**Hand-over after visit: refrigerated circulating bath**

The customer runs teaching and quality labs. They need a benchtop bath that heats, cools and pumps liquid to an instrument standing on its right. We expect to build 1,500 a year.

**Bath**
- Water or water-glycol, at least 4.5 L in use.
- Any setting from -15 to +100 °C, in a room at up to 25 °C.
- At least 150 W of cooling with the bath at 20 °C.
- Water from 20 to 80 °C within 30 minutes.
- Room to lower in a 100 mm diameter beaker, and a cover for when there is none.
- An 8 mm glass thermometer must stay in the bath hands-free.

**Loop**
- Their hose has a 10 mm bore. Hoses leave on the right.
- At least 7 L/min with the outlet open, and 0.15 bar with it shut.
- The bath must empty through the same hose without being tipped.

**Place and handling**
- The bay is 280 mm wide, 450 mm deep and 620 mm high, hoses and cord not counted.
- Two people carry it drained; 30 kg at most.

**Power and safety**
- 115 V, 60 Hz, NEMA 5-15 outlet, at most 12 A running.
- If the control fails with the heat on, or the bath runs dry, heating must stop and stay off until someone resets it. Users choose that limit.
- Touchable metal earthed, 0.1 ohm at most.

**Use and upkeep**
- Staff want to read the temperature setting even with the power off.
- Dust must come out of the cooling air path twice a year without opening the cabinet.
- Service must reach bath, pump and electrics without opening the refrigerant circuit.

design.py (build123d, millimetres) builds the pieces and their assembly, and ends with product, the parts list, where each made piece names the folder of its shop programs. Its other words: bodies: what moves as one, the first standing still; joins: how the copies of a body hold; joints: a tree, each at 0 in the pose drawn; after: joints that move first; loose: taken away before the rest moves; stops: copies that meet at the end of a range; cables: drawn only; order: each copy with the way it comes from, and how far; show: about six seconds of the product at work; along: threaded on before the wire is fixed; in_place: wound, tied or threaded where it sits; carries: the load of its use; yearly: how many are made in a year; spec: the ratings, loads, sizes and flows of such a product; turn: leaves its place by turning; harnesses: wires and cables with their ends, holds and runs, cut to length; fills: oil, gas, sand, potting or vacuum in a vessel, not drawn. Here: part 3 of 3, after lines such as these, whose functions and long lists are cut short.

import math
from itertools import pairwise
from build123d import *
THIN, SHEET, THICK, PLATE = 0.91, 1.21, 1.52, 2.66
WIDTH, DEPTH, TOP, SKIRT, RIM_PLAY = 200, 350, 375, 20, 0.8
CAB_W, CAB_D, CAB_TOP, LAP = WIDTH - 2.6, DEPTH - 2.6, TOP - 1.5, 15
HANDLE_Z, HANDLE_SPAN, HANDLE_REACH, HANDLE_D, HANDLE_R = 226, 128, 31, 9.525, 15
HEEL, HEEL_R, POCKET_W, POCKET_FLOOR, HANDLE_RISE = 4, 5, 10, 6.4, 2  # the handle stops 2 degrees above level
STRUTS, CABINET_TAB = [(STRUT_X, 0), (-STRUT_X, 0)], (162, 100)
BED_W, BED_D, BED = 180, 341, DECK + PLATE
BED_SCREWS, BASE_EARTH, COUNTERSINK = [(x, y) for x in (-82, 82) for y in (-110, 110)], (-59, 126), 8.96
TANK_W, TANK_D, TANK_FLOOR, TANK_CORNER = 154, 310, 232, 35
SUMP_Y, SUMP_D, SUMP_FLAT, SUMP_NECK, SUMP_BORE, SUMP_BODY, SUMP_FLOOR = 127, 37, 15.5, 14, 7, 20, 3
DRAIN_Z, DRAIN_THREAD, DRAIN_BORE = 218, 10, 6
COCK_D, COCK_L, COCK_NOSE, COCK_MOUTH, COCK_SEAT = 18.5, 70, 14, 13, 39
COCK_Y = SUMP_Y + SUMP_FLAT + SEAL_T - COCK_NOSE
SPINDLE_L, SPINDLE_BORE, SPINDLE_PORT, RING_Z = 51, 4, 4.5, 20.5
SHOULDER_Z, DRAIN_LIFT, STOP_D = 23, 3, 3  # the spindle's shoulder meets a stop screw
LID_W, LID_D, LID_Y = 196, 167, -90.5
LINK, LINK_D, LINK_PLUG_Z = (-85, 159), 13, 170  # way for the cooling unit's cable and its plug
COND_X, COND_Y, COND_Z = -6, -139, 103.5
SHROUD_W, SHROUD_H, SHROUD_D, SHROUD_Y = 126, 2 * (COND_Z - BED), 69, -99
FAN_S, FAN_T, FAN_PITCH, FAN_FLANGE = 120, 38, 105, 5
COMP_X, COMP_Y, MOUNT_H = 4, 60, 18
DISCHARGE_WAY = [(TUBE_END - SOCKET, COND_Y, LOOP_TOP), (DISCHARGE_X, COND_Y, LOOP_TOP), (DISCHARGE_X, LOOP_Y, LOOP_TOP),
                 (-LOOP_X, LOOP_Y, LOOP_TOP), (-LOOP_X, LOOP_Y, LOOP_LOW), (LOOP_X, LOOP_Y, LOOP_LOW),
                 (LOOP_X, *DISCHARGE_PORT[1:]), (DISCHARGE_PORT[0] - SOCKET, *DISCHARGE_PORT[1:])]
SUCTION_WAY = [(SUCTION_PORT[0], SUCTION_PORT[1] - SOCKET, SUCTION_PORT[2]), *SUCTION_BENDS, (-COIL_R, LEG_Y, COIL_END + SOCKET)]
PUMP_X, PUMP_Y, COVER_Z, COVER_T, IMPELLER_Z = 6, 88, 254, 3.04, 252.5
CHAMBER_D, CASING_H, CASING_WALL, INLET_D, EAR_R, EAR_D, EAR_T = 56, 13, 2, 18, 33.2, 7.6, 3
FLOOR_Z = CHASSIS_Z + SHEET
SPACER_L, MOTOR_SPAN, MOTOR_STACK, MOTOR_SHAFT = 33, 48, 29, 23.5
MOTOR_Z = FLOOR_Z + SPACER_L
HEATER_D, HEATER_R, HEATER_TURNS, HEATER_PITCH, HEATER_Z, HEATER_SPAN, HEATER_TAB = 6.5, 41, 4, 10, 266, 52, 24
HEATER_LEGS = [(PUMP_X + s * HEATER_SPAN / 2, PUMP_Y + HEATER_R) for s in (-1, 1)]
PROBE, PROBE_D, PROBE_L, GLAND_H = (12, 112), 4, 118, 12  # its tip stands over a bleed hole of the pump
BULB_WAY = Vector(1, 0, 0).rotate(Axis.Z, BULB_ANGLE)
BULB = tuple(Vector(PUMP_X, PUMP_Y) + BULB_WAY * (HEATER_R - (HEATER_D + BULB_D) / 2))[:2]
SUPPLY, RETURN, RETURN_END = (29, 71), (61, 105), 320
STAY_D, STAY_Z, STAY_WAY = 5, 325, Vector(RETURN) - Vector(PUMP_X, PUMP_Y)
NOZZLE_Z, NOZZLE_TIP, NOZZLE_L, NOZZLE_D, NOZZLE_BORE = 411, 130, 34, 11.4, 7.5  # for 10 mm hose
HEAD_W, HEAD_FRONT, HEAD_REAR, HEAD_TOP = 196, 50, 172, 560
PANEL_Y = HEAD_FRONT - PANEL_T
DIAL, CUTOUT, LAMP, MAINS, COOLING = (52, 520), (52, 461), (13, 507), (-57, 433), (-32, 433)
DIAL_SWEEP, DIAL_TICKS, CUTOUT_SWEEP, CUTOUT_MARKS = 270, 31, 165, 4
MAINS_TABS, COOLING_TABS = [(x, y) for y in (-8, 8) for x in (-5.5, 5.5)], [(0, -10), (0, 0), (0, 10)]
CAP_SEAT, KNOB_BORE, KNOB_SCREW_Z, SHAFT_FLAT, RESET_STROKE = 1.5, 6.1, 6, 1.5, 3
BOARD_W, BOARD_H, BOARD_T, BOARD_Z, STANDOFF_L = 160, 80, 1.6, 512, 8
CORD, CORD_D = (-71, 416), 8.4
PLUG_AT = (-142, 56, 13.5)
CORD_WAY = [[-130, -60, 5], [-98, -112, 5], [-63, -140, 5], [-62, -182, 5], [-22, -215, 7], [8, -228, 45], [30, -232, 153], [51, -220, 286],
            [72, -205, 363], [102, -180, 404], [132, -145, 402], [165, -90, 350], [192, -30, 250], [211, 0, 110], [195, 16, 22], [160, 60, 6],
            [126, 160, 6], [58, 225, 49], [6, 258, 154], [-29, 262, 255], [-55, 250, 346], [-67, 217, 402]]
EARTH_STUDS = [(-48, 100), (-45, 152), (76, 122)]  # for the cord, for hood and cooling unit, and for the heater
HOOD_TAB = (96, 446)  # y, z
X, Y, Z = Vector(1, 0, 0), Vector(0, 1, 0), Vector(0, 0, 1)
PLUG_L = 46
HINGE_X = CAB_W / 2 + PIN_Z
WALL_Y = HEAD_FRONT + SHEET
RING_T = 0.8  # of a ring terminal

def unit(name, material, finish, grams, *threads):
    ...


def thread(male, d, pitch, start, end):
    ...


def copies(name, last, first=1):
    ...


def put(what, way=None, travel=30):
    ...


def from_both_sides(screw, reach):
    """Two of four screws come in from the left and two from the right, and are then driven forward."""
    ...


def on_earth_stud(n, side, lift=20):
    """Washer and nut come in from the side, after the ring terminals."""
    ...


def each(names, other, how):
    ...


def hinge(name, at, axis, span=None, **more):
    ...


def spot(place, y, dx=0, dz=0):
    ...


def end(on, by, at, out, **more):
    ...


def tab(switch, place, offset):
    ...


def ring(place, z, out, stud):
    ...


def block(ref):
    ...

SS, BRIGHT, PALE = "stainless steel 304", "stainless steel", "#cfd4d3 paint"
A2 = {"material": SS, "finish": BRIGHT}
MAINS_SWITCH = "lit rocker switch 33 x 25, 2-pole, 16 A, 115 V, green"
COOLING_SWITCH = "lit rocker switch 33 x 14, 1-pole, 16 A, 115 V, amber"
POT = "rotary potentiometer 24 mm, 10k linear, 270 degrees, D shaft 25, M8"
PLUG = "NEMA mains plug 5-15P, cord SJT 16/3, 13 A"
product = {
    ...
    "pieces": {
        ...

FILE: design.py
        "Potentiometer shaft": unit(POT, "aluminium", "aluminium", 2),
        "Mains switch": unit(MAINS_SWITCH, "PA66", "black plastic", 12),
        "Mains rocker": unit(MAINS_SWITCH, "PC", "#0e9a72 plastic", 4),
        "Cooling switch": unit(COOLING_SWITCH, "PA66", "black plastic", 7),
        "Cooling rocker": unit(COOLING_SWITCH, "PC", "#eba010 plastic", 2),
        "Triac": unit("triac BTA16-600B, insulated TO-220", "tinned copper", "black plastic", 2),  # on heat paste
        "Lamp": {"bought": "LED 5", "finish": "#8a9a2c plastic"},
        "Plug": unit(PLUG, "PVC", "#bdbdb8 plastic", 20),
        "Plug pins": unit(PLUG, "brass", "nickel", 7),
        "Strain relief": unit("strain relief bushing, hole 14 x 12.6, round cord 8.4", "PA6", "black plastic", 2),
        "Earth tab": unit("weld-on earth tab 6.3", "steel", "steel", 1),
        "Drain grommet": unit("rubber grommet for a 25 mm hole, 25 x 18.5, 1.2 mm panel", "rubber EPDM", "black rubber", 3),
        "Collar grommet": unit("rubber grommet for a 14 mm hole, 14 x 11, 1.5 mm panel", "rubber EPDM", "black rubber", 1),
        "Nozzle grommet": unit("sleeve grommet for a 14 mm hole, 14 x 11, 1.2 mm panel", "rubber EPDM", "black rubber", 3),
        "Link grommet": unit("rubber grommet for a 10 mm hole, 10 x 5.6, 1.2 mm panel", "rubber EPDM", "black rubber", 1),
        "O-ring": {"bought": "ORING 10x1.5", "material": "rubber EPDM"},
        "Port washer": unit("bonded sealing washer M12, 12.7 x 18 x 1.5, with EPDM lip", "stainless steel 316", BRIGHT, 1.3),
        "Foot": unit("rubber foot 25 x 20, screw hole M5, 14 kg", "rubber", "black rubber", 10),
        "Foot nut": {"bought": "CLINCH M5"},
        "Foot screw": {"bought": "ISO7045 M5x12"},
        "Clinch nut M4": {"bought": "CLINCH M4"},
        "Rim nut": {"bought": "CLINCH M4", "material": "stainless steel 17-4PH", "finish": BRIGHT},  # hard enough to clinch in stainless sheet
        "Clinch nut M3": {"bought": "CLINCH M3"},
        "Screw M4": {"bought": "ISO7045 M4x8", **A2},
        "Screw M3": {"bought": "ISO7045 M3x6", **A2},
        "Sink screw": {"bought": "ISO7045 M3x8", **A2},
        "Spacer screw": {"bought": "ISO7045 M4x12", **A2},
        "Rim screw": {"bought": "ISO7045 M4x12", **A2},
        "Bed screw": {"bought": "ISO10642 M4x8"},
        "Stop screw": {"bought": "ISO4026 M3x4", **A2},  # set flush, with thread locker
        "Rim stud": unit("weld stud ISO 13918 PT M4 x 8, stainless", SS, BRIGHT, 0.8, thread(True, 4, 0.7, (0, 0, 0), (0, 0, -8))),
        "Limiter screw": {"bought": "ISO7045 M4x6"},
        "Motor screw": {"bought": "ISO7045 M4x35"},
        "Fan screw": {"bought": "ISO4762 M4x10"},
        "Post screw": {"bought": "ISO7380 M5x10"},
        "Panel screw": {"bought": "TAPPING 2.9x8"},
        "Set screw": {"bought": "ISO4026 M4x4", **A2},  # these and all other screws of pump, fan and compressor take thread locker
        "Dial screw": {"bought": "ISO4026 M3x8"},
        "Cutout screw": {"bought": "ISO4026 M2x4"},
        "Mount bolt": {"bought": "ISO4017 M6x25"},
        "Mount washer": unit("mudguard washer 6.4 x 20 x 1.6", "steel", "zinc steel", 3.5),
        "Mount nut": {"bought": "CLINCH M6"},
        "Hood peg": unit("weld pin ISO 13918 UT 4 x 6", "steel", "steel", 0.6),
        "Handle pin": unit("coiled spring pin ISO 8751 4 x 16, light duty", "stainless steel 420", BRIGHT, 0.7),
        "Standoff": unit("blind self-clinching standoff M3 x 10, head painted over", "steel", PALE, 0.7, thread(False, 3, 0.5, (0, 0, STANDOFF_L), (0, 0, 3))),
        "Earth stud": {"bought": "STUD M4x12"},
        "Lock washer": unit("serrated lock washer DIN 6798 A 4.3", "spring steel", "zinc steel", 0.14),
        "Earth nut": {"bought": "ISO4032 M4"},
        "Motor spacer": unit("brass spacer M4 x 33, tapped through, 7 across flats", "brass", "nickel", 10, thread(False, 4, 0.7, (0, 0, 0), (0, 0, SPACER_L))),
        "Heater nut": unit("thin panel nut M10x1, hexagon 14, 3 thick, brass", "brass", "nickel", 2, thread(False, 10, 1, (0, 0, 0), (0, 0, 3))),
        "Sensor nut": unit("thin nut M8x1, hexagon 13, 4 thick, stainless", SS, BRIGHT, 3, thread(False, 8, 1, (0, 0, 0), (0, 0, 4))),
        "Potentiometer nut": unit("thin panel nut M8x0.75, hexagon 10, 2 thick, brass", "brass", "nickel", 0.6, thread(False, 8, 0.75, (0, 0, 0), (0, 0, 2))),
    },
    "bodies": {
        "frame": ["Base-1"],
        "lid": ["Lid-1", "Lid liner-1", "Lid handle-1", *copies("Screw M4", 12, 11)],
        "pump": ["Motor rotor-1", "Coupling-1", "Pump shaft-1", "Impeller-1", *copies("Set screw", 2)],
        "fan": ["Fan rotor-1"],
        "dial": ["Potentiometer shaft-1", "Dial knob-1", "Dial cap-1", "Dial screw-1"],
        "cutout": ["Limiter spindle-1", "Cutout knob-1", "Cutout cap-1", "Cutout screw-1"],
        "mains": ["Mains rocker-1"],
        "cooling": ["Cooling rocker-1"],
        "right handle": ["Carrying handle-1", *copies("Handle pin", 2)],
        "left handle": ["Carrying handle-2", *copies("Handle pin", 4, 3)],
        "drain": ["Drain spindle-1", "O-ring-1"],
    },
    "joins": [
        # Spot and stud welds
        *each(["Cabinet rear-1", "Backing plate-1"], "Cabinet front-1", "weld"), *each(["Backing plate-2", "Earth tab-2"], "Cabinet rear-1", "weld"),
        *each(["Earth tab-1", *copies("Hood peg", 6)], "Hood-1", "weld"), *each(copies("Rim stud", 4), "Rim-1", "weld"),
        # Seam and TIG welds
        *each(["Cabinet front-1", "Backing plate-1"], "Wall strut-1", "weld"), *each(["Cabinet rear-1", "Backing plate-2"], "Wall strut-2", "weld"),
        *each(["Pump column-1", "Return tube-1"], "Tube stay-1", "weld"), ["Tank-1", "Coil stay-1", "weld"],
        *each(["Rim-1", "Sump-1", "Evaporator-1"], "Tank-1", "weld"),
        *each(["Pump column-1", "Supply tube-1", "Return tube-1"], "Bridge-1", "weld"),
        *each(["Pump column-1", "Supply tube-1"], "Pump cover-1", "weld"),
        ["Nozzle-1", "Supply tube-1", "weld"], ["Nozzle-2", "Return tube-1", "weld"], ["Impeller-1", "Pump shaft-1", "weld"],
        # The refrigerant's way is torch-brazed with silver alloy, not soft-soldered
        # The two joints at the evaporator are brazed last, in the open, before sleeves and cabinet go on
        *[[a, b, "solder"] for a, b in pairwise([
            "Compressor-1", "Discharge line-1", "Hairpin-3", "Return bend-2", "Hairpin-2", "Return bend-1", "Hairpin-1",
            "Liquid line-1", "Drier-1", "Capillary-1", "Reducer-1", "Evaporator-1", "Suction line-1", "Compressor-1"])],
        ["Evaporator-1", "Coil stay-1", "solder"],  # silver-brazed too
        # Expanded into fins and end plates after they are pushed through
        *each(copies("Hairpin", 3), "Fin pack-1", "press"), *each(copies("Hairpin", 3), "Shroud-1", "press"),
        ["Triac-1", "Control board-1", "solder"],
        # Adhesive
        *each(["Tank-1", *copies("Leg sleeve", 2), "Suction sleeve-1"], "Insulation-1", "glue"), [*copies("Leg sleeve", 2), "glue"], ["Lamp-1", "Front panel-1", "glue"],
        ["Dial cap-1", "Dial knob-1", "glue"], ["Cutout cap-1", "Cutout knob-1", "glue"],
        # Self-clinching: the sheet flows into an undercut that isn't drawn
        *each(copies("Foot nut", 4), "Base-1", "press"), *each([*copies("Mount nut", 4), "Earth stud-4"], "Bed plate-1", "press"),
        *each(copies("Clinch nut M4", 2), "Cabinet front-1", "press"), *each(copies("Clinch nut M4", 4, 3), "Cabinet rear-1", "press"),
        *each(copies("Clinch nut M4", 10, 5), "Shroud-1", "press"), *each(copies("Rim nut", 4), "Rim-1", "press"),
        *each([*copies("Clinch nut M3", 6), *copies("Standoff", 5), *copies("Earth stud", 3)], "Chassis-1", "press"),
        # Driven in and held by their own spring; their ends turn stiffly in the posts
        *each(copies("Handle pin", 2), "Carrying handle-1", "press"), *each(copies("Handle pin", 4, 3), "Carrying handle-2", "press"),
        # Snapped in
        *each(copies("Grille", 3), "Cabinet front-1", "snap"), *each([*copies("Grille", 6, 4), "Drain grommet-1"], "Cabinet rear-1", "snap"),
        *each(["Mains switch-1", "Cooling switch-1"], "Front panel-1", "snap"), *each(copies("Nozzle grommet", 2), "Hood-1", "snap"),
        ["Strain relief-1", "Chassis-1", "snap"], ["Link grommet-1", "Chassis-1", "snap"], ["Collar grommet-1", "Bridge-1", "snap"], ["Collar-1", "Collar grommet-1", "snap"],
        ["Drier clip-1", "Drier-1", "snap"], ["Capillary clip-1", "Capillary-1", "snap"],  # a bead of silicone binds its turns
        ["Bulb clip-1", "Heater-1", "clamp"],
    ],
    "joints": [
        {"name": "lid", "type": "slide", "on": "frame", "moves": "lid", "at": [0, LID_Y, TOP], "axis": [0, 0, 1], "range": [0, 80], "loose": True},
        {"name": "drain", "type": "screw", "on": "frame", "moves": "drain", "at": [0, COCK_Y + COCK_SEAT, DRAIN_Z], "axis": [0, 1, 0], "pitch": 1, "range": [0, 360 * DRAIN_LIFT]},
        hinge("pump", (PUMP_X, PUMP_Y, MOTOR_Z), Z),
        hinge("fan", (COND_X, SHROUD_Y, COND_Z), Y),
        hinge("dial", spot(DIAL, WALL_Y), Y, [-DIAL_SWEEP / 2, DIAL_SWEEP / 2]),
        {"name": "cutout", "type": "turn-slide", "on": "frame", "moves": "cutout", "at": spot(CUTOUT, WALL_Y), "axis": [0, 1, 0],
         "range": {"turn": [90 - CUTOUT_SWEEP, 90], "slide": [0, RESET_STROKE]}},
        hinge("mains", spot(MAINS, PANEL_Y), -X, [0, 22]),
        hinge("cooling", spot(COOLING, PANEL_Y), -X, [0, 22]),
        hinge("right handle", (HINGE_X, 0, HANDLE_Z), Y, [0, 90 + HANDLE_RISE], holds_by=["Handle pin-1", "Handle post-1"]),
        hinge("left handle", (-HINGE_X, 0, HANDLE_Z), -Y, [0, 90 + HANDLE_RISE], holds_by=["Handle pin-3", "Handle post-3"]),
    ],
    "stops": [
        {"joint": "right handle", "at": 0, "between": ["Carrying handle-1", "Handle post-1"]},
        {"joint": "left handle", "at": 0, "between": ["Carrying handle-2", "Handle post-3"]},
        {"joint": "drain", "at": 0, "between": ["Drain spindle-1", "Drain cock-1"]},
        {"joint": "drain", "at": 360 * DRAIN_LIFT, "between": ["Drain spindle-1", "Stop screw-1"]},
    ],
    "order": [
        {"group": "condenser", "steps": [
            put("Shroud-1"), put(copies("Clinch nut M4", 6, 5), Z, 5), put(copies("Clinch nut M4", 10, 7), -Y, 70), put("Fin pack-1", -Y, 60),
            put(copies("Hairpin", 3), -X, 150), put(copies("Return bend", 2), X),
            put("Liquid line-1", X), put("Drier-1", Y, 12), put("Capillary-1", Y, 10), put(["Drier clip-1", "Capillary clip-1"], -Z),
            put(["Fan frame-1", "Fan rotor-1"], Y), *from_both_sides("Fan screw", 20)]},
        {"group": "rim", "steps": [put("Rim-1"), put(copies("Rim nut", 4) + copies("Rim stud", 4), -Z)]},
        {"group": "bath", "steps": [
            put("Tank-1"), put("Sump-1", -Z), put("Coil stay-1", Z, 150), put("Evaporator-1", Z, 280), put("Reducer-1", -Z), put("@rim", Z),
            put("Insulation-1", -Z, 280), put(copies("Bath pillar", 4), -Z, 200)]},
        *[{"group": f"handle {n}", "steps": [
            put(f"Carrying handle-{n}"), put(copies("Handle post", 2 * n, 2 * n - 1), -s * X),
            put(f"Handle pin-{2 * n - 1}", -s * Y), put(f"Handle pin-{2 * n}", s * Y)]}
          for n, s in ((1, 1), (2, -1))],
        {"group": "base", "steps": [put("Base-1"), put(copies("Foot nut", 4), Z)]},
        {"group": "cabinet", "steps": [
            put("Cabinet front-1"), put("Cabinet rear-1", Y, 360), put(copies("Clinch nut M4", 4), Z, 360),
            put(copies("Wall strut", 2), Z, 360), put("Earth tab-2", X), put(copies("Backing plate", 2), Z, 190),
            put("@handle 1", X), put(copies("Post screw", 2), -X), put("@handle 2", -X), put(copies("Post screw", 4, 3), X),
            put("@base", -Z), put(copies("Lock washer", 10, 5), -Z), put(copies("Screw M4", 6), -Z)]},  # the washers cut through the base's paint
        {"group": "cock", "steps": [put("Drain cock-1"), put("Port washer-1", -Y)]},
        {"group": "spindle", "steps": [put("Drain spindle-1"), put("O-ring-1", -Y)]},
        {"group": "panel", "steps": [put("Front panel-1"), put("Lamp-1", Y)]},
        {"group": "heater", "steps": [put("Heater-1"), put("Bulb clip-1", BULB_WAY)]},
        {"group": "runner", "steps": [put("Pump shaft-1"), put("Impeller-1", -Z)]},
        {"group": "chassis", "steps": [
            put("Chassis-1"), put(copies("Clinch nut M3", 2), -X), put(copies("Clinch nut M3", 4, 3), X), put(copies("Clinch nut M3", 6, 5), -Y),
            put(copies("Standoff", 5), Y), put(copies("Earth stud", 3), -Z),
            put("Heat sink-1", Y), put(copies("Sink screw", 2), Y), put("Triac-1", -Y), put("Screw M3-13", -Y),
            put("Control board-1", -Y), put(copies("Screw M3", 9, 5), -Y), put("Strain relief-1", Y)]},  # it goes in shut round the cord

        {"group": "head", "steps": [
            put("Bridge-1"), put("Pump column-1", -Z), put("Pump cover-1", -Z), put(["Supply tube-1", "Return tube-1"], Z, 130), put(copies("Nozzle", 2), X),
            put("Tube stay-1", Z.cross(STAY_WAY).normalized()), put("Heat barrier-1", Z, 60), put("Pump bush-1", Z), put("@chassis", Z, 60),
            *[{"put": [f"{name} sleeve-1"], "along": f"{name} tube-1"} for name in ("Supply", "Return")],
            put(copies("Motor spacer", 2), Z), put(copies("Spacer screw", 2), -Z),
            put(["Probe-1", "Limiter bulb-1"], Z, 130), {"put": copies("Sensor nut", 2), "path": [[0, 0, -113], [0, 60, 0]]},
            put("@heater", -Z, 160), put(copies("Heater nut", 2), Z),
            put("Coupling-1", Z), put(["Pump motor-1", "Motor rotor-1"], Z, 180), put("Motor screw-1", Z, 120),
            put(["Limiter-1", "Limiter spindle-1"], Y, 24), put(copies("Limiter screw", 2), -Y), put("Motor screw-2", Z, 120),
            put("@runner", -Z, 150), put(copies("Set screw", 2), X.rotate(Axis.Z, 150), 8),
            put("Pump casing-1", -Z), put(copies("Screw M3", 12, 10), -Z),
            put(["Potentiometer-1", "Potentiometer shaft-1"], Y), put("Potentiometer nut-1", -Y),
            put("@panel", -Y), *from_both_sides("Panel screw", 30),
            put(["Mains switch-1", "Mains rocker-1"], -Y), put(["Cooling switch-1", "Cooling rocker-1"], -Y),
            put(["Dial knob-1", "Cutout knob-1"], -Y), put(["Dial screw-1", "Cutout screw-1"], -Z, 12), put(["Dial cap-1", "Cutout cap-1"], -Y),
            put("Collar grommet-1", Z, 15), put("Collar-1", Z, 15)]},
        {"group": "hood", "steps": [put("Hood-1"), put("Earth tab-1", X), put(copies("Hood peg", 6), -Z)]},
        {"group": "cover", "steps": [put("Lid-1"), put("Lid liner-1", -Z), put("Lid handle-1", Z), put(copies("Screw M4", 12, 11), -Z)]},
        put("Bed plate-1"), put([*copies("Mount nut", 4), "Earth stud-4"], -Z), put("@condenser", Z), put(copies("Bed screw", 4), -Z),
        put(["Compressor-1", *copies("Compressor mount", 4)], Z, 170), put(copies("Mount washer", 4), Z), put(copies("Mount bolt", 4), Z),
        {"put": ["Discharge line-1"], "path": [[10, 0, 0], [0, 0, 130]]}, {"put": ["Suction line-1"], "path": [[0, 27, 0], [-170, 0, 0]]},
        put("@bath", Z, 200), put(copies("Bed screw", 8, 5), -Z), *on_earth_stud(4, -45),
        put("Leg sleeve-1", X), {"put": ["Leg sleeve-2"], "path": [[-6, 0, 0], [0, -15, 0], [60, 0, 0]]},
        {"put": ["Suction sleeve-1"], "in_place": "opened"},  # slit, and glued shut after the leak test
        put("@cabinet", -Z, 380), put(copies("Lock washer", 14, 11), -Z), put(copies("Screw M4", 10, 7), -Z), put(copies("Foot", 4), -Z), put(copies("Foot screw", 4), -Z),
        put("Drain grommet-1", Y), put("@cock", Y, 60), put("@spindle", Y, 40), put("Stop screw-1", -Z, 10),
        put("@head", Z, 150), put("Notch cover-1", X), put(copies("Rim screw", 4), Z, 15), put("Link grommet-1", Z, 12),
        put(["Plug-1", "Plug pins-1"], -X), *on_earth_stud(1, -70), *on_earth_stud(2, -70), *on_earth_stud(3, 40, 25),
        put("@hood", Z, 200), put(copies("Screw M3", 2), X), put(copies("Screw M3", 4, 3), -X), put(copies("Nozzle grommet", 2), X, 45),
        put("Grille-1", -Y), put(copies("Grille", 3, 2), X), put("Grille-4", Y), put(copies("Grille", 6, 5), -X, 15),
        put("@cover", Z),
    ],
    "harnesses": [
        {"name": "Mains cord", "after": "Plug-1",
         "ends": {"plug": end("Plug-1", "mould", Vector(PLUG_AT) - PLUG_L * Y, -Y),
                  "strip": {"by": "strip", "at": spot(CORD, 150), "along": [0, -1, 0]},
                  "live": tab("Mains switch-1", MAINS, MAINS_TABS[0]), "neutral": tab("Mains switch-1", MAINS, MAINS_TABS[1]),
                  "earth": ring(EARTH_STUDS[0], FLOOR_Z, -X, "Earth stud-1")},
         "holds": {"relief": {"by": "Strain relief-1", "at": spot(CORD, HEAD_REAR), "along": [0, -1, 0]}},
         "runs": [["plug", 1970, *CORD_WAY, "relief", 22, "strip"], ["strip", 80, "live"], ["strip", 85, "neutral"], ["strip", 75, [-76, 118, 398], "earth"]],
         "cables": [{"kind": "3x1.31 grey mains cord", "d": CORD_D, "from": "plug", "to": "strip",
                     "cores": [["L", "1", "1", "black", 11.6], ["N", "2", "2", "white", 11.6], ["PE", "3", "3", "green-yellow", 0]]}],
         "wires": [["L", "strip.1", "live.1", "AWG16 black", 11.6], ["N", "strip.2", "neutral.1", "AWG16 white", 11.6],
                   ["PE", "strip.3", "earth.1", "AWG16 green-yellow"]]},
        {"name": "Switched mains", "after": "Collar-1",
         "ends": {"board": block("J1"), "live": tab("Mains switch-1", MAINS, MAINS_TABS[2]), "neutral": tab("Mains switch-1", MAINS, MAINS_TABS[3])},
         "runs": [["board", 100, "live"], ["board", 100, "neutral"]],
         "wires": [["L_SW", "board.1", "live.1", "AWG16 black", 11.6], ["N_SW", "board.2", "neutral.1", "AWG16 white", 11.6]]},
        {"name": "Heater", "after": "Collar-1",
         "ends": {"board": block("J4"), "triac": block("J7"),
                  "limit_in": end("Limiter-1", "spade 6.3", spot(CUTOUT, WALL_Y + 32, -10, 10), Y),
                  "limit_out": end("Limiter-1", "spade 6.3", spot(CUTOUT, WALL_Y + 32, 10, 10), Y),
                  "left": end("Heater-1", "flag", (*HEATER_LEGS[0], TOP + HEATER_TAB - 3), Y),
                  "right": end("Heater-1", "flag", (*HEATER_LEGS[1], TOP + HEATER_TAB - 3), Y)},
         "runs": [["board", 105, [10, 143, 460], [40, 122, 468], "limit_in"], ["triac", 105, [24, 150, 463], [58, 125, 468], "limit_out"],
                  ["right", 100, [24, 153, 415], "triac"], ["left", 92, [-16, 153, 415], "board"]],
         "wires": [["L_FUSED", "board.2", "limit_in.1", "AWG16 black silicone", 8.7], ["L_LIMITED", "limit_out.1", "triac.2", "AWG16 brown silicone", 8.7],
                   ["HEAT", "triac.1", "right.1", "AWG16 red silicone", 8.7], ["N_SW", "left.1", "board.1", "AWG16 white silicone", 8.7]]},
        {"name": "Pump", "after": "Collar-1",
         "ends": {"board": block("J3"), "motor": end("Pump motor-1", "lead", (PUMP_X - 17.5, PUMP_Y + 47, MOTOR_Z + 17), -X, row=[0, 1, 0], pitch=4)},
         "runs": [["motor", 60, [-28, 146, 442], "board"]],
         "wires": [["N_SW", "board.1", "motor.1", "AWG20 white", 0.6], ["L_AUX", "board.2", "motor.2", "AWG20 black", 0.6]]},
        {"name": "Probe", "after": "Collar-1",
         "ends": {"board": {"board": "Control board-1", "ref": "J5"}, "probe": end("Probe-1", "lead", (*PROBE, FLOOR_Z + GLAND_H), Z, row=[1, 0, 0], pitch=2)},
         "runs": [{"via": ["probe", 165, [28, 116, 403], [48, 120, 412], [68, 124, 440], [70, 128, 472], "board"], "cover": "twisted"}],
         "wires": [["PROBE", "board.1", "probe.1", "AWG24 red", 0.01], ["GND", "board.2", "probe.2", "AWG24 white", 0.01]]},
        {"name": "Limiter tube", "after": "Collar-1",  # sold brazed to limiter and bulb, with a spare length that is coiled up
         "ends": {"bulb": end("Limiter bulb-1", "fitting", (*BULB, FLOOR_Z + GLAND_H), Z), "limiter": end("Limiter-1", "fitting", spot(CUTOUT, WALL_Y + 28, 0, -10), Y)},
         "runs": [["bulb", 75, [48, 103, 425], "limiter"]],
         "cables": [{"kind": "liquid-filled capillary tube 1.5x0.5", "d": 1.5, "from": "bulb", "to": "limiter"}]},
        {"name": "Panel", "after": "Collar-1",
         "ends": {"board": {"board": "Control board-1", "ref": "J6"},
                  "dial": end("Potentiometer-1", "solder", spot(DIAL, WALL_Y + 8.3, 0, 17), Y, row=[-1, 0, 0], pitch=7.5),  # lugs up: the clockwise end, 3, is on the left
                  "lamp": end("Lamp-1", "solder", spot(LAMP, WALL_Y), Y, row=[1, 0, 0], pitch=2.5)},  # pin 1 is the cathode
         "holds": {"fork": {"at": [54, 105, 540], "along": [0, -1, 0]}},  # a tie where the bundle parts; it hangs free
         "runs": [["board", 50, "fork"], ["fork", 50, "dial"], ["fork", 80, "lamp"]],
         "wires": [["LAMP", "board.1", "lamp.2", "AWG24 yellow", 0.02], ["GND", "board.2", "lamp.1", "AWG24 black", 0.02],
                   ["HIGH", "board.3", "dial.3", "AWG24 red", 0.01], ["SET", "board.4", "dial.2", "AWG24 violet", 0.01], ["LOW", "board.5", "dial.1", "AWG24 blue", 0.01]]},
        {"name": "Cooling link", "after": "Link grommet-1",
         "ends": {"board": block("J2"), **{name: tab("Cooling switch-1", COOLING, at) for name, at in zip(("load", "feed", "glow"), COOLING_TABS)},
                  "earth": ring(EARTH_STUDS[1], FLOOR_Z, -Y, "Earth stud-2"),
                  "strip": {"by": "strip", "at": [*LINK, FLOOR_Z + 11], "along": [0, 0, 1]},
                  "plug": {"by": "Micro-Fit 3", "at": [*LINK, LINK_PLUG_Z], "out": [0, 0, 1], "row": [1, 0, 0], "mates": "Compressor lead.plug", "fitted_in_place": True}},
         "holds": {"grommet": {"by": "Link grommet-1", "at": [*LINK, FLOOR_Z], "along": [0, 0, 1]}},
         "runs": [["plug", 205, "grommet", 11, "strip"], ["strip", 75, [-62, 132, 396], "earth"],
                  ["strip", 125, [-72, 150, 404], [-44, 125, 412], "load"], ["strip", 110, [-84, 158, 425], [-60, 160, 445], "board"], ["board", 100, "feed"], ["board", 100, "glow"]],
         "cables": [{"kind": "3x0.75 cable", "d": 6, "from": "plug", "to": "strip",
                     "cores": [["L_COOL", "1", "1", "brown", 2.3], ["N_SW", "2", "2", "blue", 2.3], ["PE", "3", "3", "green-yellow", 0]]}],
         "wires": [["L_COOL", "strip.1", "load.1", "0.75 mm2 brown", 2.3], ["N_SW", "strip.2", "board.1", "0.75 mm2 blue", 2.3],
                   ["PE", "strip.3", "earth.1", "0.75 mm2 green-yellow"],
                   ["L_AUX", "board.2", "feed.1", "0.75 mm2 black", 2.3], ["N_SW", "board.1", "glow.1", "0.5 mm2 blue", 0.01]]},
        {"name": "Compressor lead", "after": "Link grommet-1",  # unplugged behind the rear grille before the head is lifted off
         "ends": {"compressor": end("Compressor-1", "screw", (-78, COMP_Y + 30, BED + 100), Y, row=[1, 0, 0], pitch=5),
                  "plug": {"by": "Micro-Fit 3", "at": [*LINK, LINK_PLUG_Z], "out": [0, 0, -1], "row": [1, 0, 0], "mates": "Cooling link.plug"}},
         "runs": [{"via": ["compressor", 95, "plug"], "cover": "sleeve"}],
         "wires": [["L_COOL", "plug.1", "compressor.1", "0.75 mm2 brown", 2.3], ["N_SW", "plug.2", "compressor.2", "0.75 mm2 blue", 2.3],
                   ["PE", "plug.3", "compressor.3", "0.75 mm2 green-yellow"]]},
        {"name": "Hood earth", "after": "Link grommet-1",
         "ends": {"stud": ring(EARTH_STUDS[1], FLOOR_Z + RING_T, -X, "Earth stud-2"),
                  "hood": end("Earth tab-1", "spade 6.3", (4.4 - HEAD_W / 2, HOOD_TAB[0] + 10, HOOD_TAB[1]), Y)},
         "runs": [["stud", 290, [-72, 146, 388], [-86, 132, 405], [-88, 140, 470], [-80, 125, 525], [-70, 105, 495], [-84, 135, 455], "hood"]],  # lets the hood lift clear
         "wires": [["PE", "stud.1", "hood.1", "AWG18 green-yellow"]]},
        {"name": "Heater earth", "after": "@heater",  # the gland clamps the bare bridge, which is screwed to the bare rim and tank
         "ends": {"stud": ring(EARTH_STUDS[2], FLOOR_Z, Y, "Earth stud-3"),
                  "gland": end("Heater-1", "ring M10", (*HEATER_LEGS[1], FLOOR_Z), (X + Y).normalized(), row=[0, 0, 1])},
         "runs": [["stud", 85, [64, 154, 381], "gland"]],
         "wires": [["PE", "stud.1", "gland.1", "AWG16 green-yellow"]]},
        {"name": "Cabinet earth", "after": "Bed screw-8",
         "ends": {"stud": ring(BASE_EARTH, BED + RING_T, Y, "Earth stud-4"),
                  "cabinet": end("Earth tab-2", "spade 6.3", (SHEET + 4.4 - CAB_W / 2, CABINET_TAB[0], CABINET_TAB[1] - 10), -Z, after="Screw M4-10")},
         "runs": [["stud", 110, [-68, 150, 36], [-88, 154, 48], "cabinet"]],
         "wires": [["PE", "stud.1", "cabinet.1", "AWG18 green-yellow"]]},
        {"name": "Fan", "after": "Bed screw-8",
         "ends": {"fan": end("Fan frame-1", "lead", (COND_X - FAN_S / 2, SHROUD_Y + FAN_T - 2.5, COND_Z + 20), -X, row=[0, 0, 1], pitch=2.5),
                  "compressor": end("Compressor-1", "screw", (-80, COMP_Y - 20, BED + 100), -Y, row=[0, 0, 1], pitch=5)},
         "runs": [["fan", 112, [-78, -35, 123], "compressor"]],
         "wires": [["L_COOL", "fan.1", "compressor.1", "AWG20 black", 0.3], ["N_SW", "fan.2", "compressor.2", "AWG20 white", 0.3],
                   ["PE", "fan.3", "compressor.3", "AWG20 green-yellow"]]},
        {"name": "Base earth", "after": "Bed screw-8",
         "ends": {"compressor": end("Compressor-1", "screw", (-70, COMP_Y + 30, BED + 80), Y), "stud": ring(BASE_EARTH, BED, -Y, "Earth stud-4")},
         "runs": [["compressor", 130, [-62, 122, 85], [-60, 112, 52], [-62, 95, 38], "stud"]],
         "wires": [["PE", "compressor.1", "stud.1", "AWG18 green-yellow"]]},
    ],
    "show": [
        {"move": {"lid": 80}, "seconds": 1}, {"move": {"lid": 0}, "seconds": 0.7},
        {"move": {"dial": -70, "cutout.turn": -25}, "seconds": 1}, {"move": {"mains": 22, "cooling": 22}, "seconds": 0.5},
        {"light": True, "seconds": 0.3}, {"move": {"pump": 1440, "fan": 1440}, "seconds": 2, "steady": True},
        {"move": {"right handle": 90, "left handle": 90}, "seconds": 0.8},
    ],
    "fills": [{"in": "Tank-1", "of": "water", "litres": 5.2}, {"in": "Evaporator-1", "of": "refrigerant", "litres": 0.05}],  # 60 g of R134a
    "carries": [{"on": copies("Carrying handle", 2), "newtons": 300, "way": [0, 0, 1]}],
    "spec": {
        "volts": 115, "watts": 1200, "range_c": [-20, 120], "rpm": 3000, "bar": 0.2, "meets": ["water", "glycol"],
        "wetted": ["Tank-1", "Evaporator-1", "Heater-1", "Sump-1", "Drain cock-1", "Drain spindle-1", "O-ring-1", "Pump column-1", "Pump cover-1",
                   "Pump casing-1", "Pump bush-1", "Pump shaft-1", "Impeller-1", "Supply tube-1", "Return tube-1", "Tube stay-1", "Port washer-1",
                   "Probe-1", "Limiter bulb-1", "Bulb clip-1", "Coil stay-1", *copies("Nozzle", 2)],
        "mates": [*[[f"Nozzle-{i}", "hose barb 10", [NOZZLE_TIP, y, NOZZLE_Z], [1, 0, 0]] for i, (_, y) in enumerate((SUPPLY, RETURN), 1)],
                  ["Drain spindle-1", "hose barb 10"], ["Plug pins-1", "NEMA 5-15P"]],
        "hot": {"Heater-1": 130},
        "loads": [{"in": name, "bar": 25} for name in ("Hairpin-1", "Discharge line-1", "Evaporator-1")],
        "flows": [
            {"of": "water", "bar": 0.2, "in": [PUMP_X, PUMP_Y, COVER_Z - CASING_H + 1], "out": [NOZZLE_TIP - 2, SUPPLY[1], NOZZLE_Z], "bore": 6},
            {"of": "water", "bar": 0.2, "in": [NOZZLE_TIP - 2, RETURN[1], NOZZLE_Z], "out": [*RETURN, RETURN_END + 2], "bore": 6},
            {"of": "water", "bar": 0.02, "in": [0, SUMP_Y, TANK_FLOOR - 1], "out": [0, COCK_Y + COCK_SEAT + SPINDLE_L - 1, DRAIN_Z],
             "open": {"drain": 720}, "shut": {"drain": 0}},
            {"of": "R134a", "bar": 14, "in": list(Vector(DISCHARGE_WAY[-1]) + X), "out": list(Vector(SUCTION_WAY[0]) + Y)}],
    },
}
